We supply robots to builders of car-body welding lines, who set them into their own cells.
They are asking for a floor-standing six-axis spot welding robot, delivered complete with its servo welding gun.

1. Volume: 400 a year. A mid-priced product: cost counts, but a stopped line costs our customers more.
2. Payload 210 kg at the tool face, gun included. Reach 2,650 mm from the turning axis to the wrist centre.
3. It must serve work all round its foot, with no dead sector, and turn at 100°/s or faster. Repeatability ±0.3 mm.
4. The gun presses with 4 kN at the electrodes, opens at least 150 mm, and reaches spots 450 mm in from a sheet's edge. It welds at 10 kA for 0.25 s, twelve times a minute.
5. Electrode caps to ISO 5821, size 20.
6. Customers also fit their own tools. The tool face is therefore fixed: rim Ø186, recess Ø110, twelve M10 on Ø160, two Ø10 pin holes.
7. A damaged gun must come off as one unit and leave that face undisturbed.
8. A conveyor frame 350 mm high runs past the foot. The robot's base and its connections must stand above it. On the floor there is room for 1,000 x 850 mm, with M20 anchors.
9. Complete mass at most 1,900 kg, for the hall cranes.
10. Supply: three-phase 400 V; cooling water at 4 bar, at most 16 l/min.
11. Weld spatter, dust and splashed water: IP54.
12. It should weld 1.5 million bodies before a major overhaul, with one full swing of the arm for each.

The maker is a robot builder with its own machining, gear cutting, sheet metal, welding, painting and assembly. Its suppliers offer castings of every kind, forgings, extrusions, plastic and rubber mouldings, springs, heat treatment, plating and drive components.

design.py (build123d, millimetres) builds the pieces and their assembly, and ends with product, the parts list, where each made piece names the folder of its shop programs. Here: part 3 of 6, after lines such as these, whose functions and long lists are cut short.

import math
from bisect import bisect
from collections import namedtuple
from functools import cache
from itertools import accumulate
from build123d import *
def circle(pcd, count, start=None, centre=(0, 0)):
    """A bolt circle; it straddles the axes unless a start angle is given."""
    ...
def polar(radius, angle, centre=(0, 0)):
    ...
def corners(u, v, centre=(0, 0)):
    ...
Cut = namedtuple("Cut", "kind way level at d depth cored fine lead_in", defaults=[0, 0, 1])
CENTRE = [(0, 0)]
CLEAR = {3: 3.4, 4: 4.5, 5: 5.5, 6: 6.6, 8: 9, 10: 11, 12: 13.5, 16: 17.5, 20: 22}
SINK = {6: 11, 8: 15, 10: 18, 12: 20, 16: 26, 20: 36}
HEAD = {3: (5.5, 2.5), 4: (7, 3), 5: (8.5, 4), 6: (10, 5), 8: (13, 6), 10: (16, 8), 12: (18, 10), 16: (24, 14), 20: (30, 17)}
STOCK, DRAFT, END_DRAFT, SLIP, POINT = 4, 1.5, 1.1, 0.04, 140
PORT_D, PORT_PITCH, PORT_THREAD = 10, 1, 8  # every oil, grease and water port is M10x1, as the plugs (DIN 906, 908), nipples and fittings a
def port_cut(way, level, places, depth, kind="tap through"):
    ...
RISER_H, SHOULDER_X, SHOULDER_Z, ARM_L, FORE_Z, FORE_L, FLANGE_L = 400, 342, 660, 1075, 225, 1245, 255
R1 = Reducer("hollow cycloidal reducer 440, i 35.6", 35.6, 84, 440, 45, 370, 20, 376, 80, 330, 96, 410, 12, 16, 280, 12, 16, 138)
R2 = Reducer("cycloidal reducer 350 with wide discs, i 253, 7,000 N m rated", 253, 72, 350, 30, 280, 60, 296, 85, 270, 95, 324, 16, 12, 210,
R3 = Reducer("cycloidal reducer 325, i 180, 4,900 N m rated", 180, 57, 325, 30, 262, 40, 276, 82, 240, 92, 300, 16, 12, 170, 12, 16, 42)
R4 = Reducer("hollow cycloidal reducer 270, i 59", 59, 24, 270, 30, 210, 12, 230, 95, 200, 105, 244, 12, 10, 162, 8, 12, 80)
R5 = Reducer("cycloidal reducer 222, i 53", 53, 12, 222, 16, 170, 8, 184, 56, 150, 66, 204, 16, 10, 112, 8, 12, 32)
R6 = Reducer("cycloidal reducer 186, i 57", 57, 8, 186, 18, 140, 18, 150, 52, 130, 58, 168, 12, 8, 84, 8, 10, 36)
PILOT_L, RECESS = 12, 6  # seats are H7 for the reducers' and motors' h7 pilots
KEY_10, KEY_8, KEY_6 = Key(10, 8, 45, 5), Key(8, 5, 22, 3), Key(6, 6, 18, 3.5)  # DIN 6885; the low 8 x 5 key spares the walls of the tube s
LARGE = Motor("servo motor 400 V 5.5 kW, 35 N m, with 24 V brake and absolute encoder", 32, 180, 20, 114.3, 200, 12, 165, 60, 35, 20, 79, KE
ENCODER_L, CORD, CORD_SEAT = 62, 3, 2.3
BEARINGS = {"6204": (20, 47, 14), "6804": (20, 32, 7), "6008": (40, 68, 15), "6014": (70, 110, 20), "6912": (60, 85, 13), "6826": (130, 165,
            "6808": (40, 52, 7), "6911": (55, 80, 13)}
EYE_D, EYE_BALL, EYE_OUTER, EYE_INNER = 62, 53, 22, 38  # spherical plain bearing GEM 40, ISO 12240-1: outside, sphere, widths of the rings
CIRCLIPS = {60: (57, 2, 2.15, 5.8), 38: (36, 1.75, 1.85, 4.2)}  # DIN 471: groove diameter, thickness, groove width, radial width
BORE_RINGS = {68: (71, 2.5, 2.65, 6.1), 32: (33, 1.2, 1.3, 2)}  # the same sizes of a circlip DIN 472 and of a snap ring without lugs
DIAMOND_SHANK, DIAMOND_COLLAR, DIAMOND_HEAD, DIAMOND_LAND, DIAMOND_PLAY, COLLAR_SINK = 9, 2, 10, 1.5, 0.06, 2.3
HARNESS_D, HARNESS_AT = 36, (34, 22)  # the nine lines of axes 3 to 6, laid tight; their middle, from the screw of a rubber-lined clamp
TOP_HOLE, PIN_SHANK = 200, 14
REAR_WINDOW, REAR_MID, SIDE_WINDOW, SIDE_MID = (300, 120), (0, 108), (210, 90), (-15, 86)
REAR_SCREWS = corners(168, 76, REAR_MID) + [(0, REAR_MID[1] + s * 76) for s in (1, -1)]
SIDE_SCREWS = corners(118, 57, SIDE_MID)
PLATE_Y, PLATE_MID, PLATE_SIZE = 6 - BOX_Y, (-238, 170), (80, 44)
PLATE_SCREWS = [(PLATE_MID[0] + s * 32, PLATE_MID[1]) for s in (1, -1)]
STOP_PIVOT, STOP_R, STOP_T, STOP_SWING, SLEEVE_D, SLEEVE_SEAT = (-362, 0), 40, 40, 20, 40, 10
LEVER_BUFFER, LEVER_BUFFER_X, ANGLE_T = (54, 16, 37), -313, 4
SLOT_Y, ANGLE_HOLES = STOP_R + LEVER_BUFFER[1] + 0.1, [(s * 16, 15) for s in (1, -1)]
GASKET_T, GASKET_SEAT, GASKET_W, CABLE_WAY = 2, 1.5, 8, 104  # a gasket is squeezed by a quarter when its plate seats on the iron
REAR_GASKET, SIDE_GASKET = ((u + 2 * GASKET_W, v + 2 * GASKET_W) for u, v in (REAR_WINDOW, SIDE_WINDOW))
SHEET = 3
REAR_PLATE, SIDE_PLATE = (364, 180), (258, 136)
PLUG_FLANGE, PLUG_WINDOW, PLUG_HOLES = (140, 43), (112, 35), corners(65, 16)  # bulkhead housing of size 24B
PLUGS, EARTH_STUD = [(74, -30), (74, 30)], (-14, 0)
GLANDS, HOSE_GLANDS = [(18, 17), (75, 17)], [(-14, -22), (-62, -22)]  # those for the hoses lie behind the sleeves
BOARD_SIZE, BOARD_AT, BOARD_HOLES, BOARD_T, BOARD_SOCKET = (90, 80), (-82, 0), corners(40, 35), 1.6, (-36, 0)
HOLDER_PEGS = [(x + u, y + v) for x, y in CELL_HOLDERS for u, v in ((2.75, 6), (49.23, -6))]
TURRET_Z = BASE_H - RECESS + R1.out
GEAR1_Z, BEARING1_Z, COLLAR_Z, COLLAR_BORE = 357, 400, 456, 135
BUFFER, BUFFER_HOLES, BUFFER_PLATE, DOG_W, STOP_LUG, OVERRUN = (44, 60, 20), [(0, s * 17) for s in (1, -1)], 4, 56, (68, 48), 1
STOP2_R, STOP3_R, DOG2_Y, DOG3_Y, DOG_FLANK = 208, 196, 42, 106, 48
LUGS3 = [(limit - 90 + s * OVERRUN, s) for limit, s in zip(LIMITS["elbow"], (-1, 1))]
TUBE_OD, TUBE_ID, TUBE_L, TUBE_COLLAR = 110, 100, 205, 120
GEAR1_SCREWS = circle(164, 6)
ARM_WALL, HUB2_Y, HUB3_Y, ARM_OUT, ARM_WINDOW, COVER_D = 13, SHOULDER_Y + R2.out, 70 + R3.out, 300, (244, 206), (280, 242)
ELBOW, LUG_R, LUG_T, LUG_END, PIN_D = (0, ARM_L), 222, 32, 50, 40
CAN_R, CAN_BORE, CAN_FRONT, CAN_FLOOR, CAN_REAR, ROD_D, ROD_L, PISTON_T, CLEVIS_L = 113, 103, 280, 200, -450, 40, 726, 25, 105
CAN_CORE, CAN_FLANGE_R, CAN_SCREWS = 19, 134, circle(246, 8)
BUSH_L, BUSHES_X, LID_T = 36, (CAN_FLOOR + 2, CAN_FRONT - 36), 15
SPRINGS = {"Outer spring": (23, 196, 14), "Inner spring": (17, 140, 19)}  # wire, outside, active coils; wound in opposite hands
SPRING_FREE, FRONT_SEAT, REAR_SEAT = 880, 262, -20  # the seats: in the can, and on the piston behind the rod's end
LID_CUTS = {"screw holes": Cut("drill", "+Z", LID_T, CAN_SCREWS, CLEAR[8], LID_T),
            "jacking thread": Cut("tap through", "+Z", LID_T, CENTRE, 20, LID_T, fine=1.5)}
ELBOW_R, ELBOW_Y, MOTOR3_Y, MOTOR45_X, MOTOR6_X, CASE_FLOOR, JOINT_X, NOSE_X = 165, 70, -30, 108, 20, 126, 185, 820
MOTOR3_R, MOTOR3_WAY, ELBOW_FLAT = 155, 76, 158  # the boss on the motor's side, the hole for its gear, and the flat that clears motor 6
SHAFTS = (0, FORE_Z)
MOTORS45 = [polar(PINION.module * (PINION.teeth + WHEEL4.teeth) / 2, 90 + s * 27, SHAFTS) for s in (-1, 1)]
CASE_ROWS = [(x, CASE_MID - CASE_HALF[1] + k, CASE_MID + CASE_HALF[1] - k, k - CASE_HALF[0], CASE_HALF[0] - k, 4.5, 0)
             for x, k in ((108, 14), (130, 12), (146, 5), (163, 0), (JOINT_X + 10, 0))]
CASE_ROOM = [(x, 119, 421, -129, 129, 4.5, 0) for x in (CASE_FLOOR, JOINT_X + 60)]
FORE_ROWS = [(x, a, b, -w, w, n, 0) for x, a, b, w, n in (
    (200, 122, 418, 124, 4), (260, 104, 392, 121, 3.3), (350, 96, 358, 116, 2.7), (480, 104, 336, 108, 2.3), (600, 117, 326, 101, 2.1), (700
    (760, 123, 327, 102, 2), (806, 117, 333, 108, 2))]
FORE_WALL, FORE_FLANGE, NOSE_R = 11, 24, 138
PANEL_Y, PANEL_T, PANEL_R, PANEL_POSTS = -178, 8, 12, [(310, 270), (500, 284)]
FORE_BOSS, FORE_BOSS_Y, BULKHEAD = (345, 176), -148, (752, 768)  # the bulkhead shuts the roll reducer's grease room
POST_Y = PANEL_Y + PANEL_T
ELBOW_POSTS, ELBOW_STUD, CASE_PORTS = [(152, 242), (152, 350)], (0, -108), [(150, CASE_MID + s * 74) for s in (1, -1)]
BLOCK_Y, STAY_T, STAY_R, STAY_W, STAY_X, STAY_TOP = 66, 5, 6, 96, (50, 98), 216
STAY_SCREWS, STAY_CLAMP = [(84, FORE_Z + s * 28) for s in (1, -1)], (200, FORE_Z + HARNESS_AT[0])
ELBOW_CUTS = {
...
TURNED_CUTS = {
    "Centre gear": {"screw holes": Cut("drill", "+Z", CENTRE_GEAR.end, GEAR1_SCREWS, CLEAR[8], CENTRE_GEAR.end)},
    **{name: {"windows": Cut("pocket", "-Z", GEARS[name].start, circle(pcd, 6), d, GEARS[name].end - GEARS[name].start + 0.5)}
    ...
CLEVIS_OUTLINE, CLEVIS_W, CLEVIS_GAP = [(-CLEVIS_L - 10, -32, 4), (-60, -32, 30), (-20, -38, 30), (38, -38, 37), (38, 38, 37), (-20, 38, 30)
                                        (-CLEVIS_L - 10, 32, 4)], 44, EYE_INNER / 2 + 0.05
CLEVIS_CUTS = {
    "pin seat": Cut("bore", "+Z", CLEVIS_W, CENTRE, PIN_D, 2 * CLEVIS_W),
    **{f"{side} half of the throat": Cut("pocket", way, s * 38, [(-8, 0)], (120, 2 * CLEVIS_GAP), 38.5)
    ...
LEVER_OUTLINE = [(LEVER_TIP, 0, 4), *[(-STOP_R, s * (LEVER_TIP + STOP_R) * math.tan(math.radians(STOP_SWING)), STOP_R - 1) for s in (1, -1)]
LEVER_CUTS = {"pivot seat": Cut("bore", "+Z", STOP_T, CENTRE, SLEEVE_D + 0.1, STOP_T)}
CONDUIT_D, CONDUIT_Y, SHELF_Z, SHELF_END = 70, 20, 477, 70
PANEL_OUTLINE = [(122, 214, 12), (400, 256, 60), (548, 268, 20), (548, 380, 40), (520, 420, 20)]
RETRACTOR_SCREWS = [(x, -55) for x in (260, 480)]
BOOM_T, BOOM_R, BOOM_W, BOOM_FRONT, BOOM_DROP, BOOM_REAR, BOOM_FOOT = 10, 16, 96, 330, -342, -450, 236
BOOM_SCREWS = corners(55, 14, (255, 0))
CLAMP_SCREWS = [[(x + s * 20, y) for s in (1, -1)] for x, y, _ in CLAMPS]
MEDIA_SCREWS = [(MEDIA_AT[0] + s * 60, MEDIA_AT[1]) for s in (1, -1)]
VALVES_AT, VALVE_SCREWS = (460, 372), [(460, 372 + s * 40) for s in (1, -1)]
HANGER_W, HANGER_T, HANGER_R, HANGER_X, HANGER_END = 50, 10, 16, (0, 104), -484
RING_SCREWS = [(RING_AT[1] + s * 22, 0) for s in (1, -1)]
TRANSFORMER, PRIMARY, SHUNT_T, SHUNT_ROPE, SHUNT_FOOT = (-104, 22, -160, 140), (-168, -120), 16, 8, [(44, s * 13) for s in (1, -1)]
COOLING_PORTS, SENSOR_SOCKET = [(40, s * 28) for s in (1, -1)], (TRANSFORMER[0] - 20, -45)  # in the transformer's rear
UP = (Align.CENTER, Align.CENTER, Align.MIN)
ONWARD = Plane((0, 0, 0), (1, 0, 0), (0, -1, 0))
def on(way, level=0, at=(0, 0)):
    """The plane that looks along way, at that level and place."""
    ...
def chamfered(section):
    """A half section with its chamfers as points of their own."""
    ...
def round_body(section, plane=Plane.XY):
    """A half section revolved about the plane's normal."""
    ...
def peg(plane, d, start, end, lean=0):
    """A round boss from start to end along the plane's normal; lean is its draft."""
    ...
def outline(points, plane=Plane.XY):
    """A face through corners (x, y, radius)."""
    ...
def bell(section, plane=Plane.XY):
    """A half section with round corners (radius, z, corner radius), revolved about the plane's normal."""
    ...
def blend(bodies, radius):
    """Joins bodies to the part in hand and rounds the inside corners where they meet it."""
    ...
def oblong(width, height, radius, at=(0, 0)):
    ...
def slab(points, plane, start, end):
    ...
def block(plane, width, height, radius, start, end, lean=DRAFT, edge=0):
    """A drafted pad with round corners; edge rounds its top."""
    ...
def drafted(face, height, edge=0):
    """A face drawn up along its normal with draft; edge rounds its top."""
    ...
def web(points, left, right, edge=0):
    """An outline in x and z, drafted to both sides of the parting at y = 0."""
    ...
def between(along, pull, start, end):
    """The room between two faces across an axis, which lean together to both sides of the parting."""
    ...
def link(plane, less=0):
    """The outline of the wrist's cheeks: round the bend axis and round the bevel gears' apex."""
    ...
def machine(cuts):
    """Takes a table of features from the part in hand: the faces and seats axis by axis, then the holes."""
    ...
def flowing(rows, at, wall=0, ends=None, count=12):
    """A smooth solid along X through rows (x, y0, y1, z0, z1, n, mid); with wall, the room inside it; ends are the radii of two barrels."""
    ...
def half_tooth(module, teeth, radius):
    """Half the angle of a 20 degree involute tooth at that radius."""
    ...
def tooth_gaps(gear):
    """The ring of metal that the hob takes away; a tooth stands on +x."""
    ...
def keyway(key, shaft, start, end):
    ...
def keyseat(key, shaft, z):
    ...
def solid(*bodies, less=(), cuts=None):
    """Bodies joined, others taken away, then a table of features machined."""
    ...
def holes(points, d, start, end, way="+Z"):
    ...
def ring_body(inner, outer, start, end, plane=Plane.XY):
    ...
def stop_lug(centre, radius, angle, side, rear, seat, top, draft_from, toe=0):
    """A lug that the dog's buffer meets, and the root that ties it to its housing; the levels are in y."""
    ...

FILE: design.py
@cache
def elbow_skin():
    with BuildPart() as skin:
        add(flowing(CASE_ROWS, ONWARD, count=8) & between("+X", "+Y", MOTOR45_X + 2, JOINT_X + 6))
        add(web([(-40, -146, 20), (60, -142, 60), (224, -20, 26), (206, 34, 14), (176, 48, 20), (176, 130, 6), (60, 190, 10), (22, 155, 10), (-208, 106, 27),
                 (-186, 40, 20)], 26, 14, 6))
        add(peg(on("+Y"), R3.flange + 8, ELBOW_Y + STOCK, 200, -DRAFT), mode=Mode.SUBTRACT)
        flat = drafted(-outline(oblong(500, 400, 4, (0, ELBOW_FLAT - 200)), Plane.XZ), 90)
        add([peg(on("+Y"), 2 * ELBOW_R + 4, 0, ELBOW_Y + STOCK, DRAFT) & flat,
             round_body([(0, 0), (MOTOR3_R, 0), (MOTOR3_R - 1, 24, 8), (134, 26), (128, STOCK - MOTOR3_Y), (0, STOCK - MOTOR3_Y)], on("-Y"))])
        add(web(oblong(MOTOR45_X - MOTOR6_X + 16, 132, 5, ((MOTOR45_X + MOTOR6_X) / 2 + 3, FORE_Z)), BLOCK_Y, BLOCK_Y))
        add(web([(MOTOR6_X + 2, 140, 4), (MOTOR45_X + 11, 112, 4), (MOTOR45_X + 11, 170, 4), (MOTOR6_X + 2, 170, 4)], 64, 14))
        add(web(oblong(26, 150, 6, (MOTOR45_X + 6.5, MOTORS45[0][1] - 4)), 136, 136))
        add([body for lug in LUGS3 for body in stop_lug((0, 0), STOP3_R, *lug, -16, ELBOW_Y - 4, DOG3_Y + DOG_FLANK - 1, 0)])
        blend([peg(on("-Y", 0, at), 36, 125, -POST_Y, DRAFT) for at in ELBOW_POSTS], 8)
    return skin.part


@cache
def elbow_rooms():
    gears = solid(flowing(CASE_ROOM, ONWARD, count=2), peg(on("+X", 0, SHAFTS), 92, MOTOR6_X - 45, CASE_FLOOR + 5))
    reducer = round_body([(0, MOTOR3_Y - 40), (49, MOTOR3_Y - 40), (50, MOTOR3_Y + 16), (MOTOR3_WAY / 2, MOTOR3_Y + 16), (MOTOR3_WAY / 2, 4), (R3.pilot / 2 - 4, 4, 8), (R3.pilot / 2 - 5, ELBOW_Y + STOCK),
                          (R3.pilot / 2 - 6, ELBOW_Y + 40), (0, ELBOW_Y + 40)], on("+Y"))
    return [gears, reducer]


def make_elbow_housing():
    return solid(elbow_skin(), less=elbow_rooms(), cuts=ELBOW_CUTS)


def port_bosses(ports, d):
    return [peg(on(cut.way, cut.level, cut.at[0]), d, -cut.depth, 0, 3) for cut in ports.values()]


@cache
def forearm_skin():
    with BuildPart() as skin:
        add(flowing(FORE_ROWS, ONWARD, count=24))
        blend(flowing([(x, *CASE_ROWS[-1][1:]) for x in (JOINT_X - 10, JOINT_X + 40)], ONWARD, count=2) & between("+X", "+Y", JOINT_X - 6,
            JOINT_X + FORE_FLANGE + 2), 6)
        add(peg(on("+X", 0, SHAFTS), 2 * NOSE_R, NOSE_X - 40, NOSE_X + 10) & between("+X", "+Y", NOSE_X - FORE_FLANGE - 4, NOSE_X + 6))
        blend([peg(on("-Y", 0, at), 44, 60, -POST_Y, 3) for at in PANEL_POSTS], 12)
        blend(block(on("-Y", 0, FORE_BOSS), 48, 48, 23, 60, -FORE_BOSS_Y, 3, 5), 8)
        add(port_bosses(FORE_PORTS, 28))
    return skin.part


@cache
def forearm_room():
    with BuildPart() as room:
        add(flowing([(JOINT_X + 28, 118, 413, -123, 123, 3.8, 0), *FORE_ROWS[1:-1], (NOSE_X - 22, *FORE_ROWS[-1][1:])], ONWARD, FORE_WALL, count=24))
        add(peg(on("+X", 0, SHAFTS), 2 * NOSE_R, *BULKHEAD), mode=Mode.SUBTRACT)
        add([peg(on("+X", 0, SHAFTS), 70, JOINT_X - 70, NOSE_X), peg(on("+X", 0, SHAFTS), 186, NOSE_X - 30, NOSE_X + 70)])
    return room.part


def make_forearm():
    return solid(forearm_skin(), less=[forearm_room()], cuts=FORE_CUTS)


ROOT_ROWS = [(x, -w, w, -h, h, n, 0)
             for x, w, h, n in ((ROOT_X - 16, 112, 112, 2), (-305, 114, 110, 2.2), (-270, 119, 101, 2.9), (-225, 121, 83, 3.5), (APEX_X, 121, NOSE_OUT - 2, 4))]


@cache
def fork_skin():
    with BuildPart() as skin:
        add(flowing(ROOT_ROWS, Plane.XY, count=10) & between("+X", "+Z", ROOT_X - RECESS - 6, 0))
        add(peg(on("+Y", 0, APEX), 2 * NOSE_OUT, -FORK_IN - 12, FORK_IN + 12))
        cheek = Solid.extrude(link(on("+Y", FORK_IN - 2)), (0, 45, 0)) & between("+Y", "+Z", FORK_IN, FORK_OUT + 6)
        blend([cheek, cheek.mirror(Plane.XZ)], 10)
        add(port_bosses(FORK_PORTS, 28))
    return skin.part


@cache
def fork_rooms():
    out = FORK_OUT + 40
    hollow = solid(flowing(ROOT_ROWS, Plane.XY, 20, count=10) & peg(on("+X"), 300, ROOT_X + 42, APEX_X - 46),
                   less=[peg(on("+X"), PLATE_D + 20, ROOT_X, ROOT_X + PLATE_L + 8)])
    bevels = solid(peg(on("+X"), 2 * CHAMBER_R, ROOT_X - 60, APEX_X), hollow,
                   round_body([(0, -out), (30, -out), (30, -44), (CHAMBER_R + 0.5, -44, 8), (CHAMBER_R + 0.5, BEVEL_BACK + 2, 3), (30, BEVEL_BACK + 2),
                               (30, out), (0, out)], on("+Y", 0, APEX)))
    bend = round_body([(0, -out), (30, -out), (30, 60), (87, 70), (87, out), (0, out)], on("+Y"))
    return [bevels, bend]


def make_wrist_fork():
    return solid(fork_skin(), less=fork_rooms(), cuts=FORK_CUTS)


@cache
def bend_skin():
    left = REDUCER5_Y - R5.out
    with BuildPart() as skin:
        add(bell([(0, BEND_RIGHT - 8), (68, BEND_RIGHT - 8), (68, BEND_RIGHT + 26, 10), (58, BEND_RIGHT + 44, 10), (58, 4, 10), (BEND_R, 30, 10),
                  (BEND_R, left + 8), (0, left + 8)], on("+Y")) & between("+Y", "+Z", BEND_RIGHT - 5, left + 5))
        blend(bell([(0, 0), (50, 0), (52, 90, 40), (66, 122), (76, REDUCER6_X - 21), (R6.flange / 2, REDUCER6_X - 19), (R6.flange / 2, REDUCER6_X + 8),
                    (0, REDUCER6_X + 8)], on("+X")) & between("+X", "+Z", -20, REDUCER6_X + 5), 10)
        add(port_bosses(BEND_PORTS, 23))
    return skin.part


def bend_room():
    return solid(round_body([(0, BEND_RIGHT - 45), (40, BEND_RIGHT - 45), (40, 38, 4), (0, 38)], on("+Y")),
                 round_body([(0, 0), (38, 0), (38, BEVEL_BACK - 1), (30, BEVEL_BACK - 1), (30, REDUCER6_X + 45), (0, REDUCER6_X + 45)], on("+X")))


def make_bend_housing():
    return solid(bend_skin(), less=[bend_room()], cuts=BEND_CUTS)


def cover_skin():
    return drafted(link(Plane.XY.offset(-STOCK)), COVER_H + STOCK, 12)


def cover_room():
    return drafted(link(Plane.XY.offset(-STOCK), COVER_RIM), COVER_ROOM + STOCK, 6)


def make_wrist_cover():
    return solid(cover_skin(), less=[cover_room()], cuts=COVER_CUTS)

# ---------------------------------------------------------------- turned pieces and gears
def turned(name):
    with BuildPart() as part:
        with BuildSketch(Plane.XZ):
            Polygon(*chamfered(SECTIONS[name]), align=None)
        revolve(axis=Axis.Z)
        if name in GEARS:
            add(tooth_gaps(GEARS[name]), mode=Mode.SUBTRACT)
        if name in KEYWAYS:
            add(keyway(*KEYWAYS[name], -1, LARGE.reach + 1), mode=Mode.SUBTRACT)
        if name in KEYSEATS:
            add([keyseat(*seat) for seat in KEYSEATS[name]], mode=Mode.SUBTRACT)
        machine(TURNED_CUTS.get(name, {}))
    return part.part


def make_cable_tube():
    return turned("Cable tube")


def make_turn_pinion():
    return turned("Turn pinion")


def make_centre_gear():
    return turned("Centre gear")


def make_wrist_pinion():
    return turned("Wrist pinion")


def make_roll_wheel():
    return turned("Roll wheel")


def make_bend_wheel():
    return turned("Bend wheel")


def make_side_pinion():
    return turned("Side pinion")


def make_side_wheel():
    return turned("Side wheel")


def make_outer_shaft():
    return turned("Outer shaft")


def make_middle_shaft():
    return turned("Middle shaft")


def make_inner_shaft():
    return turned("Inner shaft")


def make_bevel_spacer():
    return turned("Bevel spacer")


def make_bearing_cup():
    return turned("Bearing cup")


def make_shaft_coupling():
    return turned("Shaft coupling")


def make_bearing_plate():
    return turned("Bearing plate")


def make_bearing_holder():
    return turned("Bearing holder")


def make_bevel_spindle():
    return turned("Bevel spindle")


def make_tool_flange():
    return turned("Tool flange")


def make_balancer_rod():
    return turned("Balancer rod")


def make_spring_piston():
    return turned("Spring piston")


def make_spring_guide():
    return turned("Spring guide")


def make_trunnion_pin():
    return turned("Trunnion pin")


def make_clevis_pin():
    return turned("Clevis pin")


def make_stop_sleeve():
    return turned("Stop sleeve")


def make_stop_dog():
    return turned("Stop dog")


def make_cable_guide():
    return turned("Cable guide")


def make_pivot_sleeve():
    return turned("Pivot sleeve")


def make_pin_bush():
    return turned("Pin bush")


def make_water_head():
    return turned("Water head")


def make_gun_adapter():
    return turned("Gun adapter")


def make_adapter_plate():
    return turned("Adapter plate")


def make_pivot_pin():
    return turned("Pivot pin")


def make_rod_pin():
    return turned("Rod pin")


def make_pivot_spacer():
    return turned("Pivot spacer")


def make_trunnion_bush():
    return turned("Trunnion bush")


def make_bolt_insulator():
    return turned("Bolt insulator")


def make_bolt_cap():
    return turned("Bolt cap")


def bent_tube(d, bore, start, length, reach):
    """Along z from start to length, and round the holders' bend along x to reach."""
    with BuildPart() as tube:
        with BuildLine(Plane.XZ):
            FilletPolyline((0, start), (0, length), (reach, length), radius=ELECTRODE_BEND)
        with BuildSketch(Plane.XY.offset(start)):
            Circle(d / 2)
            Circle(bore / 2, mode=Mode.SUBTRACT)
        sweep()
    return tube.part


NOSE_CONE = [(MOUTH_D / 2, 0), (ELECTRODE_D / 2 + 0.3, ELECTRODE_BEND - MOUTH_REACH)]  # radius and level, from the mouth
SOCKET, SOCKET_END_D = [(TAPER_D / 2, 0), (TAPER_D / 2 - SOCKET_L / 20, -SOCKET_L)], 21.2  # below the shank's end, the taper runs out in a parallel bore


def electrode_holder(length):
    mouth, radius = on("+X", MOUTH_REACH, (0, length)), ELECTRODE_D / 2
    with BuildPart() as holder:
        add(bent_tube(ELECTRODE_D, ELECTRODE_BORE, 0, length, MOUTH_REACH))
        add(round_body([*NOSE_CONE, (radius + 2, NOSE_CONE[1][1]), (radius + 2, 0)], mouth), mode=Mode.SUBTRACT)
        add(round_body([(0, 0), *SOCKET, (0, -SOCKET_L)], mouth), mode=Mode.SUBTRACT)
        add(peg(mouth, SOCKET_END_D, -SOCKET_L, 0), mode=Mode.SUBTRACT)
        chamfer(holder.faces().sort_by(Axis.Z)[0].outer_wire().edges(), 1)
    return holder.part


def make_upper_holder():
    return electrode_holder(UPPER_L)


def make_lower_holder():
    return electrode_holder(LOWER_L)


def make_electrode_shank():
    return turned("Electrode shank")


def spring_length():
    return FRONT_SEAT - (BALANCER_L - CLEVIS_L - ROD_L + REAR_SEAT)


def make_outer_spring():
    wire, outside, _ = SPRINGS["Outer spring"]
    return solid(ring_body(outside - 2 * wire, outside, 0, spring_length()))


def make_inner_spring():
    wire, outside, _ = SPRINGS["Inner spring"]
    return solid(ring_body(outside - 2 * wire, outside, 0, spring_length()))


# ---------------------------------------------------------------- milled pieces
def plate(points, start, end, cuts, less=()):
    with BuildPart() as part:
        extrude(outline(points, Plane.XY.offset(start)), end - start)
        machine(cuts)
        if less:
            add(list(less), mode=Mode.SUBTRACT)
    return part.part


def track(points, width, start, end):
    """What a round cutter of that width sweeps along the points."""
    bars = [slab(oblong(math.dist(a, b) + width, width, width / 2), Plane(((a[0] + b[0]) / 2, (a[1] + b[1]) / 2, 0), (b[0] - a[0], b[1] - a[1], 0), (0, 0, 1)),
                 start, end) for a, b in zip(points, points[1:])]
    return solid(*bars)


def gun_arm(name, points, cuts, hose, seat):
    grooves = [track(hose_way(hose, seat, s), HOSE_GROOVE[0], *sorted((s * (HALF - HOSE_GROOVE[1]), s * (HALF + 1)))) for s in (1, -1)]
    return plate(points, -HALF, HALF, cuts, [*grooves, track(SLITS[name], SLIT_D, -SLIT_W / 2, SLIT_W / 2)])


def make_fixed_arm():
    return gun_arm("Fixed arm", FIXED_OUTLINE, FIXED_CUTS, FIXED_HOSE, FIXED_SEAT)


def make_moving_arm():
    return gun_arm("Moving arm", MOVING_OUTLINE, MOVING_CUTS, MOVING_HOSE, MOVING_SEAT)


SIGHT_OUTLINE = oblong(*SIGHT_SLOT[1], 6, SIGHT_SLOT[0])


def make_gun_plate():
    return plate(PLATE_OUTLINE, 0, GUN_PLATE, PLATE_CUTS, [slab(SIGHT_OUTLINE, Plane.XY, 0, GUN_PLATE)])


def make_arm_spacer():
    return plate(SPACER_OUTLINE, 0, GUN_GAP - HALF, SPACER_CUTS)


def make_bus_bar():
    return plate(BUS_OUTLINE, 0, BUS_T, BUS_CUTS)


def bar_outline(x0, x1, y0, y1):
    return [(x0, y0), (x1, y0), (x1, y1), (x0, y1)]


def make_gun_bridge():
    return plate(bar_outline(*BRIDGE), -GUN_GAP, GUN_GAP, BRIDGE_CUTS)


def make_gun_keel():
    return plate(bar_outline(*KEEL), -GUN_GAP, GUN_GAP, KEEL_CUTS)


def make_rod_clevis():
    return plate(CLEVIS_OUTLINE, -CLEVIS_W, CLEVIS_W, CLEVIS_CUTS)


def make_stop_lever():
    return plate(LEVER_OUTLINE, 0, STOP_T, LEVER_CUTS)


# ---------------------------------------------------------------- sheet pieces: thickness, outline or diameter, windows, holes as (diameter, places)
def centred(points, centre):
    return [(u - centre[0], v - centre[1]) for u, v in points]


PLUG_SCREWS = [(x + u, y + v) for x, y in PLUGS for u, v in PLUG_HOLES]
BOARD_POSTS = [(BOARD_AT[0] + x, BOARD_AT[1] + y) for x, y in BOARD_HOLES]
SHEETS = {
    "Connector plate": (SHEET, oblong(*REAR_PLATE, 10), [oblong(*PLUG_WINDOW, 3, at) for at in PLUGS],
                        [(CLEAR[6], centred(REAR_SCREWS, REAR_MID) + [EARTH_STUD]), (CLEAR[4], PLUG_SCREWS), (4.2, BOARD_POSTS)]),
    "Gland plate": (SHEET, oblong(*SIDE_PLATE, 8), [], [(CLEAR[6], centred(SIDE_SCREWS, SIDE_MID)), (40.5, GLANDS), (32.5, HOSE_GLANDS)]),
    "Rating plate": (1.5, oblong(*PLATE_SIZE, 4), [], [(CLEAR[6], centred(PLATE_SCREWS, PLATE_MID))]),
    "Shoulder cover": (SHEET, COVER_D[0], [], [(CLEAR[6], circle(COVER_D[0] - 18, 6)), (56, CENTRE)]),
    "Elbow cover": (SHEET, COVER_D[1], [], [(CLEAR[6], circle(COVER_D[1] - 18, 6)), (56, CENTRE)]),
    "Holder shim": (SHIM, HOLDER_FLANGE, [], [(CLEAR[6], circle(HOLDER_PCD, 4)), (HOLDER_D + 0.6, CENTRE)]),
    "Connector gasket": (GASKET_T, oblong(*REAR_GASKET, 11), [oblong(*REAR_WINDOW, 14)], []),
    "Gland gasket": (GASKET_T, oblong(*SIDE_GASKET, 11), [oblong(*SIDE_WINDOW, 14)], []),
}


def sheet(name):
    thickness, edge, windows, bores = SHEETS[name]
    with BuildPart() as part:
        with BuildSketch():
            add(outline(edge)) if isinstance(edge, list) else Circle(edge / 2)
            for window in windows:
                add(outline(window), mode=Mode.SUBTRACT)
            for d, places in bores:
                with Locations(*places):
                    Circle(d / 2, mode=Mode.SUBTRACT)
        extrude(amount=thickness)
    return part.part


def make_connector_plate():
    return sheet("Connector plate")


def make_gland_plate():
    return sheet("Gland plate")


def make_rating_plate():
    return sheet("Rating plate")


def make_shoulder_cover():
    return sheet("Shoulder cover")


def make_elbow_cover():
    return sheet("Elbow cover")


def make_balancer_lid():
    with BuildPart() as lid:
        Cylinder(CAN_FLANGE_R, LID_T, align=UP)
        machine(LID_CUTS)
    return lid.part


def make_holder_shim():
    return sheet("Holder shim")


def make_connector_gasket():
    return sheet("Connector gasket")


def make_gland_gasket():
    return sheet("Gland gasket")


def make_dress_panel():
    t, (rear, front) = PANEL_T, (PANEL_OUTLINE[0][0], PANEL_OUTLINE[-1][0])
    bend_z, inner = SHELF_Z - t - PANEL_R, PANEL_Y + t
    with BuildPart() as panel:
        extrude(outline(PANEL_OUTLINE + [(front, bend_z), (rear, bend_z)], Plane.XZ.offset(-inner)), t)
        extrude(outline([(PANEL_Y, bend_z), (inner, bend_z), (inner, SHELF_Z - t, PANEL_R), (SHELF_END, SHELF_Z - t), (SHELF_END, SHELF_Z),
                         (PANEL_Y, SHELF_Z, PANEL_R + t)], Plane.YZ.offset(rear)), front - rear)
        add(holes(ELBOW_POSTS + PANEL_POSTS, CLEAR[10], PANEL_Y - 1, inner + 1, "+Y") + holes(MEDIA_SCREWS + VALVE_SCREWS, CLEAR[8], PANEL_Y - 1, inner + 1,
            "+Y"), mode=Mode.SUBTRACT)
        add(holes(RETRACTOR_SCREWS, CLEAR[8], bend_z, SHELF_Z + 1) + holes(BOOM_SCREWS, 8, bend_z, SHELF_Z + 1), mode=Mode.SUBTRACT)
    return panel.part


def make_conduit_boom():
    t, top, r = BOOM_T, SHELF_Z - PANEL_T, BOOM_R
    side = [(BOOM_FRONT, top), (BOOM_DROP - t, top, r + t), (BOOM_DROP - t, BOOM_FOOT + t, r), (BOOM_REAR, BOOM_FOOT + t), (BOOM_REAR, BOOM_FOOT),
            (BOOM_DROP, BOOM_FOOT, r + t), (BOOM_DROP, top - t, r), (BOOM_FRONT, top - t)]
    with BuildPart() as boom:
        extrude(outline(side, Plane.XZ), BOOM_W / 2, both=True)
        add(holes(BOOM_SCREWS + CLAMP_SCREWS[1], CLEAR[8], top - t - 1, top + 1) + holes(CLAMP_SCREWS[0], CLEAR[8], BOOM_FOOT - 1, BOOM_FOOT + t + 1),
            mode=Mode.SUBTRACT)
    return boom.part


def make_ring_hanger():
    t, (heel, knee), top = HANGER_T, HANGER_X, KEEL[2]
    with BuildPart() as hanger:
        extrude(outline([(heel, top), (heel, top - t), (knee - t, top - t, HANGER_R), (knee - t, HANGER_END), (knee, HANGER_END), (knee, top, HANGER_R + t)],
                        Plane.XY.offset(-HANGER_W / 2)), HANGER_W)
        add(holes(STRUT_SCREWS, CLEAR[8], top - t - 1, top + 1, "+Y") + holes(RING_SCREWS, CLEAR[8], knee - t - 1, knee + 1, "+X"), mode=Mode.SUBTRACT)
    return hanger.part


def make_harness_bracket():
    t, (heel, toe) = STAY_T, STAY_X
    with BuildPart() as bracket:
        extrude(outline([(toe, BLOCK_Y), (heel, BLOCK_Y, STAY_R + t), (heel, STAY_TOP), (heel + t, STAY_TOP), (heel + t, BLOCK_Y + t, STAY_R), (toe, BLOCK_Y + t)],
                        Plane.XY.offset(FORE_Z - STAY_W / 2)), STAY_W)
        add(holes(STAY_SCREWS, CLEAR[8], BLOCK_Y - 1, BLOCK_Y + t + 1, "+Y") + holes([STAY_CLAMP], CLEAR[8], heel - 1, heel + t + 1, "+X"), mode=Mode.SUBTRACT)
    return bracket.part


def make_battery_board():
    with BuildPart() as board:
        with BuildSketch():
            Rectangle(*BOARD_SIZE)
            with Locations(*BOARD_HOLES):
                Circle(1.6, mode=Mode.SUBTRACT)
            with Locations(*HOLDER_PEGS):
                Circle(1.32, mode=Mode.SUBTRACT)
        extrude(amount=BOARD_T)
    return board.part


# ---------------------------------------------------------------- bought drives
COLLAR = (12, 22)
SUN_BEARING, SUN_PLAY = (165, 18), 0.3


def input_bearing(r):
    return ring_body(r.bore - 2, r.bore + 5.8, *COLLAR)


def cord_groove(bore):
    return ring_body(bore + 3.5, bore + 12.5, -0.1, CORD_SEAT)


def reducer_radii(r):
    hub = r.pilot / 2 - 12 * (r.rear > PILOT_L)
    return hub, min(r.carrier / 2, hub - 6), (r.length - r.rear) / 2


def case_cuts(r):
    return {"screws": Cut("tap", "-Z", 0, circle(r.case_pcd, r.case_n), r.case_m, 22) if r is R4 else Cut("drill", "-Z", 0, circle(r.case_pcd, r.case_n),
        CLEAR[r.case_m], r.thick - 2)}


def carrier_cuts(r):
    places, seat = circle(r.out_pcd, r.out_n), {R4: 30, R5: 14}.get(r)
    if seat is None:
        return {"screws": Cut("tap", "+Z", r.out, places, r.out_m, 2 * r.out_m + 2)}
    return {"holes": Cut("drill", "-Z", seat, places, CLEAR[r.out_m], r.out - seat), "seats": Cut("sink", "-Z", -r.rear, places, SINK[r.out_m], r.rear + seat)}


@cache
def make_reducer_case(r):
    hub, rear, mid = reducer_radii(r)
    back = [(hub, -r.rear, 1), (hub, -PILOT_L), (r.pilot / 2, -PILOT_L, 1)] if r.rear > PILOT_L else [(hub, -r.rear, 1)]
    inside = [(r.carrier / 2 + 0.5, r.length), (r.carrier / 2 + 0.5, mid + 10.5), (rear - 5, mid + 10.5), (rear - 5, mid - 10.5), (rear + 0.5, mid - 10.5)]
    inside[1:3], inside[3:5] = [(p[0], mid + 9.9) for p in inside[1:3]], [(p[0], mid - 9.9) for p in inside[3:5]]
    body = round_body([(rear + 0.5, -r.rear), *back, (r.pilot / 2, 0), (r.flange / 2, 0, 1), (r.flange / 2, r.thick, 1), (r.body / 2, r.thick),
                       (r.body / 2, r.length, 1.5), *inside])
    flutes = holes(circle(r.flange + 12, 2 * r.case_n), 24, 8, r.thick + 1) * (r is R1)
    return solid(body, less=(holes(R5_DOWELS, 8, -1, r.thick + 1) if r is R5 else [cord_groove(r.pilot)]) + flutes
                 + holes(circle(r.case_pcd, r.case_n), CLEAR[r.case_m], -1, r.thick + 1) * (r is not R4),
                 cuts=case_cuts(r) if r is R4 else None)


@cache
def make_reducer_output(r):
    _, rear, mid = reducer_radii(r)
    socket, socket_depth = {R1: (SUN_BEARING[0] / 2 + 0.1, SUN_BEARING[1] + SUN_PLAY), R2: (30, 28), R3: (30, 28), R5: (20, 4)}.get(r, (0, 0))
    bore = {R1: [(TUBE_COLLAR / 2 + 0.2, r.out), (TUBE_COLLAR / 2 + 0.2, r.out - 6), (TUBE_OD / 2, r.out - 6), (TUBE_OD / 2, r.out - 26),
                 (r.bore / 2, r.out - 26)], R4: [(27, r.out), (27, 70), (r.bore / 2, 70)]}.get(r, [(0, r.out), (0, r.out - 14), (r.bore / 2, r.out - 14)])
    if r is R5:
        bore[:1] = [(SPIGOT5 / 2, r.out), (SPIGOT5 / 2, r.out + 5, 1), (0, r.out + 5)]
    if r in (R4, R5, R6):
        bore += [(r.bore / 2, COLLAR[1] + 0.1), (r.bore / 2 + 3, COLLAR[1] + 0.1), (r.bore / 2 + 3, COLLAR[0] - 0.1), (r.bore / 2, COLLAR[0] - 0.1)]
    mouth = [(r.bore / 2, socket_depth - r.rear), (socket, socket_depth - r.rear), (socket, -r.rear)] if socket else [(r.bore / 2, -r.rear)]
    return solid(round_body([(rear, -r.rear, 1), (rear, mid - 10), (rear - 5.5, mid - 10), (rear - 5.5, mid + 10), (r.carrier / 2, mid + 10),
                             (r.carrier / 2, r.out, 1), *bore, *mouth]),
                 less=[on("-Z", r.out) * cord_groove(ROOT_SEAL)] * (r is R4), cuts=carrier_cuts(r))


SUN_FACE = TURRET_Z - GEAR1_Z
SUN_CUTS = {"screws": Cut("tap", "-Z", SUN_FACE, GEAR1_SCREWS, 8, 11)}
INPUT5_KEY = 17.5
INPUT5_CUTS = {"end screw": Cut("tap", "-Z", -28.5, CENTRE, 8, 15)}


def make_turn_input():
    return solid(round_body([(58, SUN_FACE - 6), (59.98, SUN_FACE - 6), (59.98, SUN_FACE), (92, SUN_FACE), (92, SUN_FACE + 11),
                             (SUN_BEARING[0] / 2, SUN_FACE + 11), (SUN_BEARING[0] / 2, SUN_BEARING[1] - R1.rear, 1), (R1.bore / 2 - 0.5, SUN_BEARING[1] - R1.rear),
                             (R1.bore / 2 - 0.5, 50, 1), (58, 50)]), cuts=SUN_CUTS)


@cache
def make_input_gear():
    """On the motor's shaft, in the motor's coordinates."""
    end = LARGE.reach + 0.5
    body = round_body([(LARGE.shaft / 2 + 0.01, LARGE.collar, 1), (29, LARGE.collar, 1), (29, end + 6, 1), (R2.bore / 2 - 0.5, end + 6),
                       (R2.bore / 2 - 0.5, 150, 1), (10, 150), (10, 135), (6.75, 135), (6.75, end), (LARGE.shaft / 2 + 0.01, end)])
    return solid(body, less=[keyway(KEY_10, LARGE.shaft, 0, end)])


def make_roll_input():
    return solid(round_body([(30.02, -R4.rear, 1), (R4.bore / 2 - 0.5, -R4.rear), (R4.bore / 2 - 0.5, 69), (25, 69), (25, 31), (30.02, 31)]), input_bearing(R4),
                 less=[keyway(KEY_8, 60, -R4.rear, 31)])


def make_bend_input():
    return solid(round_body([(0, -28.5), (10, -28.5, 1), (10, -4), (R5.bore / 2 - 0.5, -4), (R5.bore / 2 - 0.5, 50), (0, 50)]), input_bearing(R5),
                 less=[keyseat(KEY_6, 20, -INPUT5_KEY)], cuts=INPUT5_CUTS)


def make_twist_input():
    return solid(round_body([(10.03, -32, 1), (R6.bore / 2 - 0.5, -32), (R6.bore / 2 - 0.5, 42), (0, 42), (0, -6), (10.03, -6)]), input_bearing(R6),
                 less=[keyway(KEY_6, 20, -32, -6)])


def motor_frame(m, less, start, end):
    """The square housing, relieved at its corners for the screws."""
    at = m.pcd / 2 * math.sqrt(0.5) + m.screw
    return solid(slab(oblong(m.square - less, m.square - less, 4), Plane.XY, start, end),
                 less=[slab(oblong(4 * m.screw, 4 * m.screw, m.screw, p), Plane.XY, start, end) for p in corners(at, at)])


def motor_plug(radius, z, d):
    """An angled socket with its plug, which looks to the motor's rear."""
    return [peg(on("+X", 0, (0, z)), d, radius - 3, radius + d + 4),
            round_body([(0, z - 1.5 * d), (0.4 * d, z - 1.5 * d), (0.48 * d, z - 1.1 * d), (0.48 * d, z), (0, z)], on("+Z", 0, (radius + d / 2 + 3, 0)))]


@cache
def make_motor_stator(m):
    back = -m.plate - m.stator
    with BuildPart() as stator:
        add([slab(oblong(m.square, m.square, 12), Plane.XY, -m.plate, 0), motor_frame(m, 4, back, -m.plate),
             round_body([(0, 0), (m.spigot / 2, 0), (m.spigot / 2, 4, 1), (0, 4)])])
        add([peg(Plane.XY, 0.56 * m.square + 1, back + 12, -m.plate - 8), peg(Plane.XY, m.shaft + 8.2, back, 5), cord_groove(m.spigot).mirror(Plane.XY),
             *holes(circle(m.pcd, 4), CLEAR[m.screw], -m.plate, 0)], mode=Mode.SUBTRACT)
    return stator.part


@cache
def make_motor_brake(m):
    front = -m.plate - m.stator
    return solid(motor_frame(m, 10, front - m.brake, front), *motor_plug(m.square / 2 - 5, front - m.brake / 2, 34),
                 less=[peg(Plane.XY, 0.6 * m.square + 1, front - 20.5, front - 11.5), peg(Plane.XY, m.shaft + 8.2, front - m.brake, front)])


@cache
def make_motor_encoder(m):
    front = -m.plate - m.stator - m.brake
    cap = round_body([(0, front - ENCODER_L), (0.3 * m.square + 12, front - ENCODER_L, 9), (0.3 * m.square + 15, front), (0, front)])
    plug = [p.rotate(Axis.Z, 90) for p in motor_plug(0.3 * m.square + 12, front - 20, 22)]
    return solid(cap, *plug, less=[peg(Plane.XY, 72, front - 40, front)])


def rotor_cuts(m):
    return {"end screw": Cut("tap", "+Z", m.reach, CENTRE, m.end_screw, 2.4 * m.end_screw)}


def key_level(m):
    return (m.collar + m.reach) / 2


@cache
def make_motor_rotor(m):
    back, r = -m.plate - m.stator, m.shaft / 2 + 4
    section = [(0, back - m.brake - 22), (32, back - m.brake - 22), (32, back - m.brake - 19), (6, back - m.brake - 19), (6, back - m.brake),
               (r, back - m.brake), (r, back - 20), (0.3 * m.square, back - 20), (0.3 * m.square, back - 12), (r, back - 12),
               (r, back + 12.1), (0.28 * m.square, back + 12.1), (0.28 * m.square, -m.plate - 8.1), (r, -m.plate - 8.1), (r, m.collar), (m.shaft / 2, m.collar),
               (m.shaft / 2, m.reach, 1), (0, m.reach)]
    return solid(round_body(section), less=[keyseat(m.key, m.shaft, key_level(m))], cuts=rotor_cuts(m))


@cache
def bevel_teeth(teeth):
    """A ground mitre gear's toothed cone; its apex is the origin, and a tooth stands on +x."""
    pitch, slant = BEVEL_M * teeth / 2, math.sqrt(0.5)
    inner, tip = pitch - 9 - 0.1 * teeth, BEVEL_M * slant
    flank = [((pitch + h * slant) / (pitch - h * slant), half_tooth(BEVEL_M, teeth / slant, pitch / slant + h) / slant) for h in (-1.25 * BEVEL_M, 0, BEVEL_M)]
    edge = [polar(q, 360 * k / teeth + s * t) for k in range(teeth) for s in (-1, 1) for q, t in flank[::-s]]
    cone = Solid.make_loft([Wire.make_polygon([(x * z, y * z, z) for x, y in edge]) for z in (inner - 5, pitch + 5)], True)
    return cone & round_body([(0, inner + 2.5), (inner - 2.5, inner + 2.5), (inner + 3, inner - 3), (pitch + 3, pitch - 3),
                              (pitch - 1.5 * tip, pitch + 1.5 * tip), (0, pitch + 1.5 * tip)])


def bevel_gear(teeth, hub, bore, key):
    return solid(bevel_teeth(teeth), round_body(hub), less=[peg(Plane.XY, bore, 0, 100), keyway(key, bore, 0, 100)])


BEVEL_FRONT = BEVEL_BACK - SPINDLE_NOSE - 0.5


@cache
def make_small_bevel():
    return bevel_gear(BEVEL_SMALL, [(0, BEVEL_FRONT), (14.5, BEVEL_FRONT), (17, BEVEL_FRONT + 6), (17, BEVEL_BACK - 1, 1), (11.8, BEVEL_BACK - 1),
                                    (11.8, BEVEL_BACK), (0, BEVEL_BACK)], SPINDLE_D + 0.03, KEY_6)


def make_cross_bevel():
    return bevel_gear(BEVEL_LARGE, [(0, BEVEL_FRONT), (15.5, BEVEL_FRONT, 1), (15.5, BEVEL_BACK - 1), (14, BEVEL_BACK - 1), (14, BEVEL_BACK), (0, BEVEL_BACK)],
                      SPINDLE_D + 0.03, KEY_6)


BEVEL_SET_SCREW = Cut("tap", "-X", -30, [(0, MIDDLE_BEARING - 13)], 6, 10)


def make_shaft_bevel():
    hub = [(0, 50), (30, 50), (30, MIDDLE_BEARING - 4, 1), (24, MIDDLE_BEARING - 4), (24, MIDDLE_BEARING), (0, MIDDLE_BEARING)]
    return solid(bevel_gear(BEVEL_LARGE, hub, 40, KEY_8), cuts={"set screw": BEVEL_SET_SCREW})


# ---------------------------------------------------------------- standard parts
@cache
def make_screw(d, length):
    head, flats = HEAD[d]
    with BuildPart() as screw:
        add(round_body([(0, -length), (d / 2, -length, min(0.6, d / 8)), (d / 2, 0), (head / 2, 0), (head / 2, d, 0.1 * d), (0, d)]))
        with BuildSketch(Plane.XY.offset(d)):
            RegularPolygon(flats / 2, 6, major_radius=False)
        extrude(amount=-0.55 * d, mode=Mode.SUBTRACT)
    return screw.part


@cache
def make_button_screw(d, length):
    head, high, flats = {6: (10.5, 3.3, 4), 8: (14, 4.4, 5)}[d]
    with BuildPart() as screw:
        add(round_body([(0, -length), (d / 2, -length, 0.6), (d / 2, 0), (head / 2, 0), (head / 2, 0.15 * high), (0.45 * head, 0.4 * high), (0.22 * head, high),
                        (0, high)]))
        with BuildSketch(Plane.XY.offset(high)):
            RegularPolygon(flats / 2, 6, major_radius=False)
        extrude(amount=-0.6 * high, mode=Mode.SUBTRACT)
    return screw.part


def hexagon(flats, start, end, plane=Plane.XY):
    return slab(circle(flats / math.cos(math.radians(30)), 6, 0), plane, start, end)


def make_hexagon_bolt(length):
    return solid(round_body([(0, -length), (5, -length, 0.6), (5, 0), (0, 0)]), hexagon(16, 0, 6.4))


@cache
def make_nut(d):
    flats, high = {4: (7, 3.2), 6: (10, 5.2), 8: (13, 6.8), 16: (24, 14.8)}[d]
    return solid(hexagon(flats, 0, high), less=[peg(Plane.XY, d, 0, high)])


def make_set_screw():
    return solid(round_body([(0, -10), (3, -10, 0.6), (3, 0), (0, 0)]), less=[hexagon(3, -3.5, 0)])


@cache
def make_dowel(d, length):
    return solid(round_body([(0, 0), (d / 2, 0, 1), (d / 2, length, 1), (0, length)]))


def make_diamond_pin():
    """Its thicker shank is 0.02 tight (p6) and lies under the base; its upper part is relieved on both sides in x."""
    lands = [(4.5, 0), (1.8, 6.2), (-1.8, 6.2), (-4.5, 0), (-1.8, -6.2), (1.8, -6.2)]
    return solid(make_dowel(12, 40), make_dowel(PIN_SHANK + 0.02, 17.8), less=[solid(peg(Plane.XY, 14, 18, 41), less=[slab(lands, Plane.XY, 17, 42)])])


def make_short_diamond_pin(d):
    """The collar lies on z = 0, over a shank that is 0.02 tight (p6); the head is relieved on both sides in x."""
    shank, collar, head, top = d / 2 + 0.01, d / 2 + 1.5, (d - DIAMOND_PLAY) / 2, DIAMOND_COLLAR + DIAMOND_HEAD
    land = math.sqrt(head ** 2 - (DIAMOND_LAND / 2) ** 2)
    with BuildPart() as pin:
        add(round_body([(0, -DIAMOND_SHANK), (shank, -DIAMOND_SHANK, 1), (shank, 0), (collar, 0), (collar, DIAMOND_COLLAR), (head, DIAMOND_COLLAR),
                        (head, top, 1), (0, top)]))
        with BuildSketch(Plane.XY.offset(DIAMOND_COLLAR)):
            Polygon((DIAMOND_LAND / 2, land), (0.35 * d, 0), (DIAMOND_LAND / 2, -land), (DIAMOND_LAND / 2, -d), (d, -d), (d, d), (DIAMOND_LAND / 2, d), align=None)
            mirror(about=Plane.YZ)
        extrude(amount=DIAMOND_HEAD, mode=Mode.SUBTRACT)
    return pin.part


@cache
def make_ring(inner, outer, length):
    return solid(ring_body(inner, outer, 0, length))


@cache
def make_key(key):
    return solid(slab(oblong(key.width, key.length, key.width / 2), on("+X"), 0, key.height))


def make_circlip(d):
    groove, thickness, _, width = CIRCLIPS[d]
    return solid(ring_body(groove, groove + 2 * width, 0, thickness), less=[slab([(0, 0), (groove, -6), (groove, 6)], Plane.XY, 0, thickness)])

def make_bore_ring(d):
    groove, thickness, _, width = BORE_RINGS[d]
    return solid(ring_body(groove - 2 * width, groove, 0, thickness), less=[slab([(0, 0), (groove, -d / 4), (groove, d / 4)], Plane.XY, 0, thickness)])


@cache
def make_o_ring(bore):
    return solid(Solid.make_torus((bore + CORD) / 2, CORD / 2))


def make_lip_seal(bore, outside, width):
    """Its back lies on z = 0; its hollow and its lip face +z, the side of the oil."""
    wall, rim = min(2, (outside - bore) / 7.5), outside / 2 + 0.05  # the rim is 0.1 tight in its seat
    return solid(round_body([(bore / 2 + wall, 0), (rim, 0), (rim, width), (rim - wall, width), (rim - wall, wall),
                             (bore / 2 + 1.75 * wall, wall), (bore / 2 + 1.25 * wall, width - wall / 2), (bore / 2 - 0.2, width - 1.25 * wall)]))


def race(name):
    bore, outside, _ = BEARINGS[name]
    return bore + 0.32 * (outside - bore)


def balls(name, gap):
    radius, width = race(name) / 2 + gap, BEARINGS[name][2]
    return [(radius, 0.3 * width), (radius - 0.8, 0.4 * width), (radius - 0.8, 0.6 * width), (radius, 0.7 * width)]


@cache
def make_inner_ring(name):
    bore, _, width = BEARINGS[name]
    return solid(round_body([(bore / 2, 0, 0.3), (race(name) / 2, 0), *balls(name, 0), (race(name) / 2, width), (bore / 2, width, 0.3)]))


@cache
def make_outer_ring(name):
    _, outside, width = BEARINGS[name]
    return solid(round_body([(race(name) / 2 + 0.03, 0.3), (race(name) / 2 + 0.6, 0.3), (race(name) / 2 + 0.6, 0), (outside / 2, 0, 0.3),
                             (outside / 2, width, 0.3), (race(name) / 2 + 0.6, width), (race(name) / 2 + 0.6, width - 0.3),
                             (race(name) / 2 + 0.03, width - 0.3), *balls(name, 0.03)[::-1]]))


def make_eye_ball():
    return solid(ring_body(PIN_D, PIN_D + 6, -EYE_INNER / 2, EYE_INNER / 2), Solid.make_sphere(EYE_BALL / 2), less=[peg(Plane.XY, PIN_D, -EYE_BALL, EYE_BALL)])


def make_eye_ring():
    return solid(round_body([(PIN_D / 2 + 4, -EYE_OUTER / 2), (EYE_D / 2, -EYE_OUTER / 2, 0.6), (EYE_D / 2, EYE_OUTER / 2, 0.6), (PIN_D / 2 + 4, EYE_OUTER / 2)]),
                 less=[Solid.make_sphere(EYE_BALL / 2 + 0.03)])


def make_screw_plug(d=PORT_D):
    return solid(round_body([(0, -PORT_THREAD), (d / 2, -PORT_THREAD, 0.6), (d / 2, 0), (d / 2 + 2.5, 0), (d / 2 + 2.5, 3, 0.5), (0, 3)]), less=[hexagon(d / 2, -2, 3)])


def make_taper_plug():
    return solid(round_body([(0, -PORT_THREAD), (PORT_D / 2, -PORT_THREAD, 0.6), (PORT_D / 2, 0), (0, 0)]), less=[hexagon(5, -4, 0)])


def make_stop_buffer():
    return solid(block(Plane.XY, *BUFFER[:2], 4, 0, BUFFER[2], 0, 2),
                 less=holes(BUFFER_HOLES, CLEAR[8], 0, BUFFER_PLATE) + holes(BUFFER_HOLES, SINK[8], BUFFER_PLATE, BUFFER[2]))


def make_lever_buffer():
    long, thick, high = LEVER_BUFFER
    return solid(slab([(-thick, ANGLE_T - high, 2), (0, ANGLE_T - high), (0, 0), (26, 0), (26, ANGLE_T), (-thick, ANGLE_T, 2)], Plane.YZ, -long / 2, long / 2),
                 less=holes(ANGLE_HOLES, CLEAR[8], 0, ANGLE_T))


def make_grommet():
    return solid(round_body([(HARNESS_D / 2, -3, 1), (32, -3, 2), (32, 0), (28, 0), (28, SHEET), (34, SHEET), (34, SHEET + 8, 4), (HARNESS_D / 2, SHEET + 8, 2)]))


GLAND_SIZES = {40: (34, 48), 32: (20, 38)}  # thread: bore, across flats


def make_cable_gland(d):
    bore, flats = GLAND_SIZES[d]
    return solid(round_body([(0, -12), (d / 2, -12), (d / 2, 0), (flats / 2 - 1, 0), (flats / 2 - 1, 36, 6), (0, 36)]), hexagon(flats, 0, 8), hexagon(flats, 14, 28),
                 less=[peg(Plane.XY, bore, -12, 36)])


def make_gland_nut(d):
    return solid(hexagon(GLAND_SIZES[d][1], 0, 6), less=[peg(Plane.XY, d, 0, 6)])


PLUG_FOOT, PLUG_H = 4, 130


def make_base_plug():
    width = PLUG_FLANGE[1]
    return solid(slab(oblong(*PLUG_FLANGE, 4), Plane.XY, 0, PLUG_FOOT), slab(oblong(120, width, 6), Plane.XY, PLUG_FOOT, 29),
                 slab(oblong(90, width + 12, 4), Plane.XY, 14, 36),
                 block(Plane.XY, 120, width, 6, 29, 105, 1, 4), peg(Plane.XY, 38, 100, PLUG_H),
                 slab(oblong(PLUG_WINDOW[0] - 2, PLUG_WINDOW[1] - 2, 3), Plane.XY, -12, 0),
                 less=holes(PLUG_HOLES, CLEAR[4], 0, PLUG_FOOT))


LUG_PLATE, LUG_REACH, TOOTHED = 1.1, 21, 0.7


def make_earth_lug():
    return solid(peg(Plane.XY, 11, 0, LUG_PLATE), slab(bar_outline(0, 14, -3, 3), Plane.XY, 0, LUG_PLATE), peg(on("+X", 0, (0, 3.5)), 6.6, 11, LUG_REACH),
                 less=[peg(Plane.XY, 6.5, 0, LUG_PLATE)])


# The gun's lines, as one bundle 58 across: diameter, and place in it
BUNDLE = {"weld": (28, (-15, 0)), "feed": (20, (7, 17.5)), "return": (20, (7, -17.5)), "servo": (16, (20.5, 0)), "sensors": (8, (5, 0)), "valves": (8, (-9, -22))}
BUNDLE_X = 17
# The lines in the tube of axis 1: diameter, and place with the axis at 0
IN_TUBE = {(1, True): (16, (-37, 0)), (2, True): (16, (-24, -29)), (3, True): (16, (-24, 29)), (4, True): (12, (-20, 0)), (5, True): (12, (-18, -14)),
           (6, True): (12, (-18, 14)), (1, False): (8, (-37, -16)), (2, False): (8, (-9, -39)), (3, False): (8, (-9, 39)), (4, False): (8, (-37, 16)),
           (5, False): (8, (-7, -24)), (6, False): (8, (-7, 24)), "earth": (6, (4, 33)),
           **{name: (d, (BUNDLE_X + u, v)) for name, (d, (u, v)) in BUNDLE.items()}}
BUSH_T = 20


def make_cable_bush():
    return solid(round_body([(0, -BUSH_T), (COLLAR_BORE / 2 + 2, -BUSH_T, 3), (COLLAR_BORE / 2 + 2, 0, 3), (0, 0)]),
                 less=[peg(on("+Z", 0, at), d, -BUSH_T, 0) for d, at in IN_TUBE.values()])


CLIP_AT, CLIP_BORE, CLIP_T = (52, 34), 60, 4


def p_clip(bore, centre):
    return solid(slab([(-12, -12, 4), (centre[0], -12), (centre[0], 12), (-12, 12, 4)], Plane.XY, 0, CLIP_T),
                 ring_body(bore, bore + 7, -11, 11, on("+Y", 0, centre)), less=[peg(Plane.XY, CLEAR[8], 0, CLIP_T)])


def make_cable_clip():
    return p_clip(CLIP_BORE, CLIP_AT)


def make_harness_clamp():
    return p_clip(HARNESS_D, HARNESS_AT)


# ---------------------------------------------------------------- bought parts of the gun and the dress pack
TRANSFORMER_CUTS = {**{way: Cut("tap", way, s * GUN_GAP, TRAFO_SCREWS, 10, 24) for way, s in (("+Z", 1), ("-Z", -1))},
                    "lower pole": Cut("tap", "+Z", HALF, BUS_TOP, 10, 24), "upper pole": Cut("tap", "+Y", 30, SHUNT_FOOT, 10, 22),
                    "water ports": port_cut("-X", TRANSFORMER[0], COOLING_PORTS, 10, "tap")}


def make_transformer():
    rear, front, low, high = TRANSFORMER
    return solid(slab(oblong(front - rear, high - low, 8, ((rear + front) / 2, (low + high) / 2)), Plane.XY, -GUN_GAP, GUN_GAP),
                 slab(bar_outline(front, 88, -84, -52), Plane.XY, -10, HALF), slab(bar_outline(front, 70, 2, 30), Plane.XY, -LUG_W / 2, LUG_W / 2),
                 block(on("-X", rear, (PRIMARY[1] + 6, 0)), 80, 84, 10, 0, 26, edge=5), peg(on("-X", rear, (PRIMARY[1], 0)), 56, 20, rear - PRIMARY[0]),
                 peg(on("+X", 0, (SENSOR_SOCKET[1], 0)), 16, SENSOR_SOCKET[0], rear),
                 less=[*holes(COOLING_PORTS, 8, rear, front - 26, "+X"), peg(on("+Z", 0, (front - 32, COOLING_PORTS[0][0])), 10, -34, 34)],
                 cuts=TRANSFORMER_CUTS)


def opened(x, y, angle=GUN_OPEN):
    """Where a point of the moving arm stands when the gun is open by that angle."""
    return polar(math.dist((x, y), GUN_PIVOT), math.degrees(math.atan2(y - GUN_PIVOT[1], x - GUN_PIVOT[0])) + angle, GUN_PIVOT)


LUG_HOLES = [(0, z) for _, z in SHUNT_FOOT]
SHUNT_LAYERS, SHUNT_MOUTH = (1, 0, -1), (16, 24)  # the lug's mouth takes the ropes as they lie; under the bolts they are pressed solid
SHUNT_H = len(SHUNT_LAYERS) * SHUNT_ROPE


def make_shunt_lug():
    return solid(slab(oblong(40, LUG_W, 3, (4, 0)), Plane.XY, 0, SHUNT_T), slab(bar_outline(*SHUNT_MOUTH, -LUG_W / 2, LUG_W / 2), Plane.XY, 0, SHUNT_H),
                 less=holes(LUG_HOLES, CLEAR[10], 0, SHUNT_T))


def make_actuator_case():
    return solid(slab(oblong(90, 90, 10), on("+X"), -130, 62), slab(oblong(104, 104, 14), on("+X"), -200, -130),
                 round_body([(0, 62), (40, 62), (34, 130, 3), (0, 130)], on("+X")),
                 peg(Plane.XY, 40, 0.2 - GUN_GAP, GUN_GAP - 0.2), peg(Plane.XY, 25, -GUN_GAP - GUN_PLATE - 4, GUN_GAP + GUN_PLATE + 4),
                 less=[peg(on("+X"), 36.1, -120, 131)])


def make_actuator_motor():
    return solid(block(on("-X", -200), 100, 100, 16, 0, 150, 0, 8), peg(on("-Y", 0, (-310, 0)), 28, 45, 78))


def make_actuator_rod():
    return solid(round_body([(0, -320), (18, -320), (18, -92), (14, -92), (14, -64), (11, -64), (11, -18), (0, -18)], on("+X")),
                 hexagon(30, -88, -74, on("+X")), peg(on("+X"), 44, -74, -60), peg(Plane.XY, 48, -EYE_HALF, EYE_HALF),
                 less=[peg(Plane.XY, 20.04, -13, 13)])


def make_electrode_cap():
    """Its origin is the shank's tip, which stays clear of the socket's floor."""
    floor, tip = CAP_SOCKET - CAP_GRIP, CAP_L - CAP_GRIP
    return solid(round_body([(0, floor), (CAP_MOUTH / 2 - CAP_SOCKET / 20, floor), (CAP_MOUTH / 2, -CAP_GRIP), (10, -CAP_GRIP), (10, 4), (8, 9), (4, tip), (0, tip)]))


def make_water_tube(length):
    """From the water head along the holder and up the shank; the water strikes the cap and flows back round the tube."""
    return bent_tube(TUBE_D, TUBE_BORE, FITTING_L - TUBE_GRIP - HEAD_CHAMBER[1], length, MOUTH_REACH + SHANK_L - 4)


def make_tube_fitting():
    """Its collet bites 0.1 into the tube; a key turns it by the hexagon in its bore."""
    floor, r = FITTING_L - TUBE_GRIP, TUBE_D / 2
    return solid(round_body([(0, -PORT_THREAD), (PORT_D / 2, -PORT_THREAD, 0.6), (PORT_D / 2, 0), (6.5, 0), (6.5, FITTING_L - 3), (4.5, FITTING_L - 3),
                             (4.5, FITTING_L), (r, FITTING_L, 0.4), (r, FITTING_L - 4), (r - 0.1, FITTING_L - 5), (r - 0.1, FITTING_L - 8), (r, FITTING_L - 8),
                             (r, floor), (0, floor)]), less=[hexagon(TUBE_BORE, -PORT_THREAD, floor)])


def make_hose_clip():
    arch = solid(ring_body(12, 16, -5, 5, on("+Y", 0, (TIE_REACH, 1))), less=[slab(oblong(40, 20, 1, (TIE_REACH, 0)), Plane.XY, -10, 0)])
    return solid(slab([(-6, -5, 4), (TIE_REACH - 7, -5), (TIE_REACH - 7, 5), (-6, 5, 4)], Plane.XY, 0, 3), arch, less=[peg(Plane.XY, CLEAR[5], 0, 3)])


def make_hose_elbow():
    """The banjo's body, with a water chamber round its bolt."""
    outlet = on("-X", 0, (0, BANJO_H / 2))
    return solid(peg(Plane.XY, 18, 0, BANJO_H), round_body([(0, 0), (6, 0), (6, 11), (8, 13), (8, BANJO_REACH, 1), (0, BANJO_REACH)], outlet),
                 less=[peg(Plane.XY, PORT_D + 0.1, 0, BANJO_H), peg(Plane.XY, 14, BANJO_H / 2 - 4, BANJO_H / 2 + 4), peg(outlet, 6.5, 0, BANJO_REACH)])


def make_banjo_bolt():
    return solid(round_body([(0, -PORT_THREAD), (PORT_D / 2, -PORT_THREAD, 0.6), (PORT_D / 2, BANJO_H), (0, BANJO_H)]), hexagon(14, BANJO_H, BANJO_H + 6),
                 less=[peg(Plane.XY, 6.5, -PORT_THREAD, BANJO_H / 2 + 4), peg(on("+X", 0, (0, BANJO_H / 2)), 6, -PORT_D, PORT_D)])
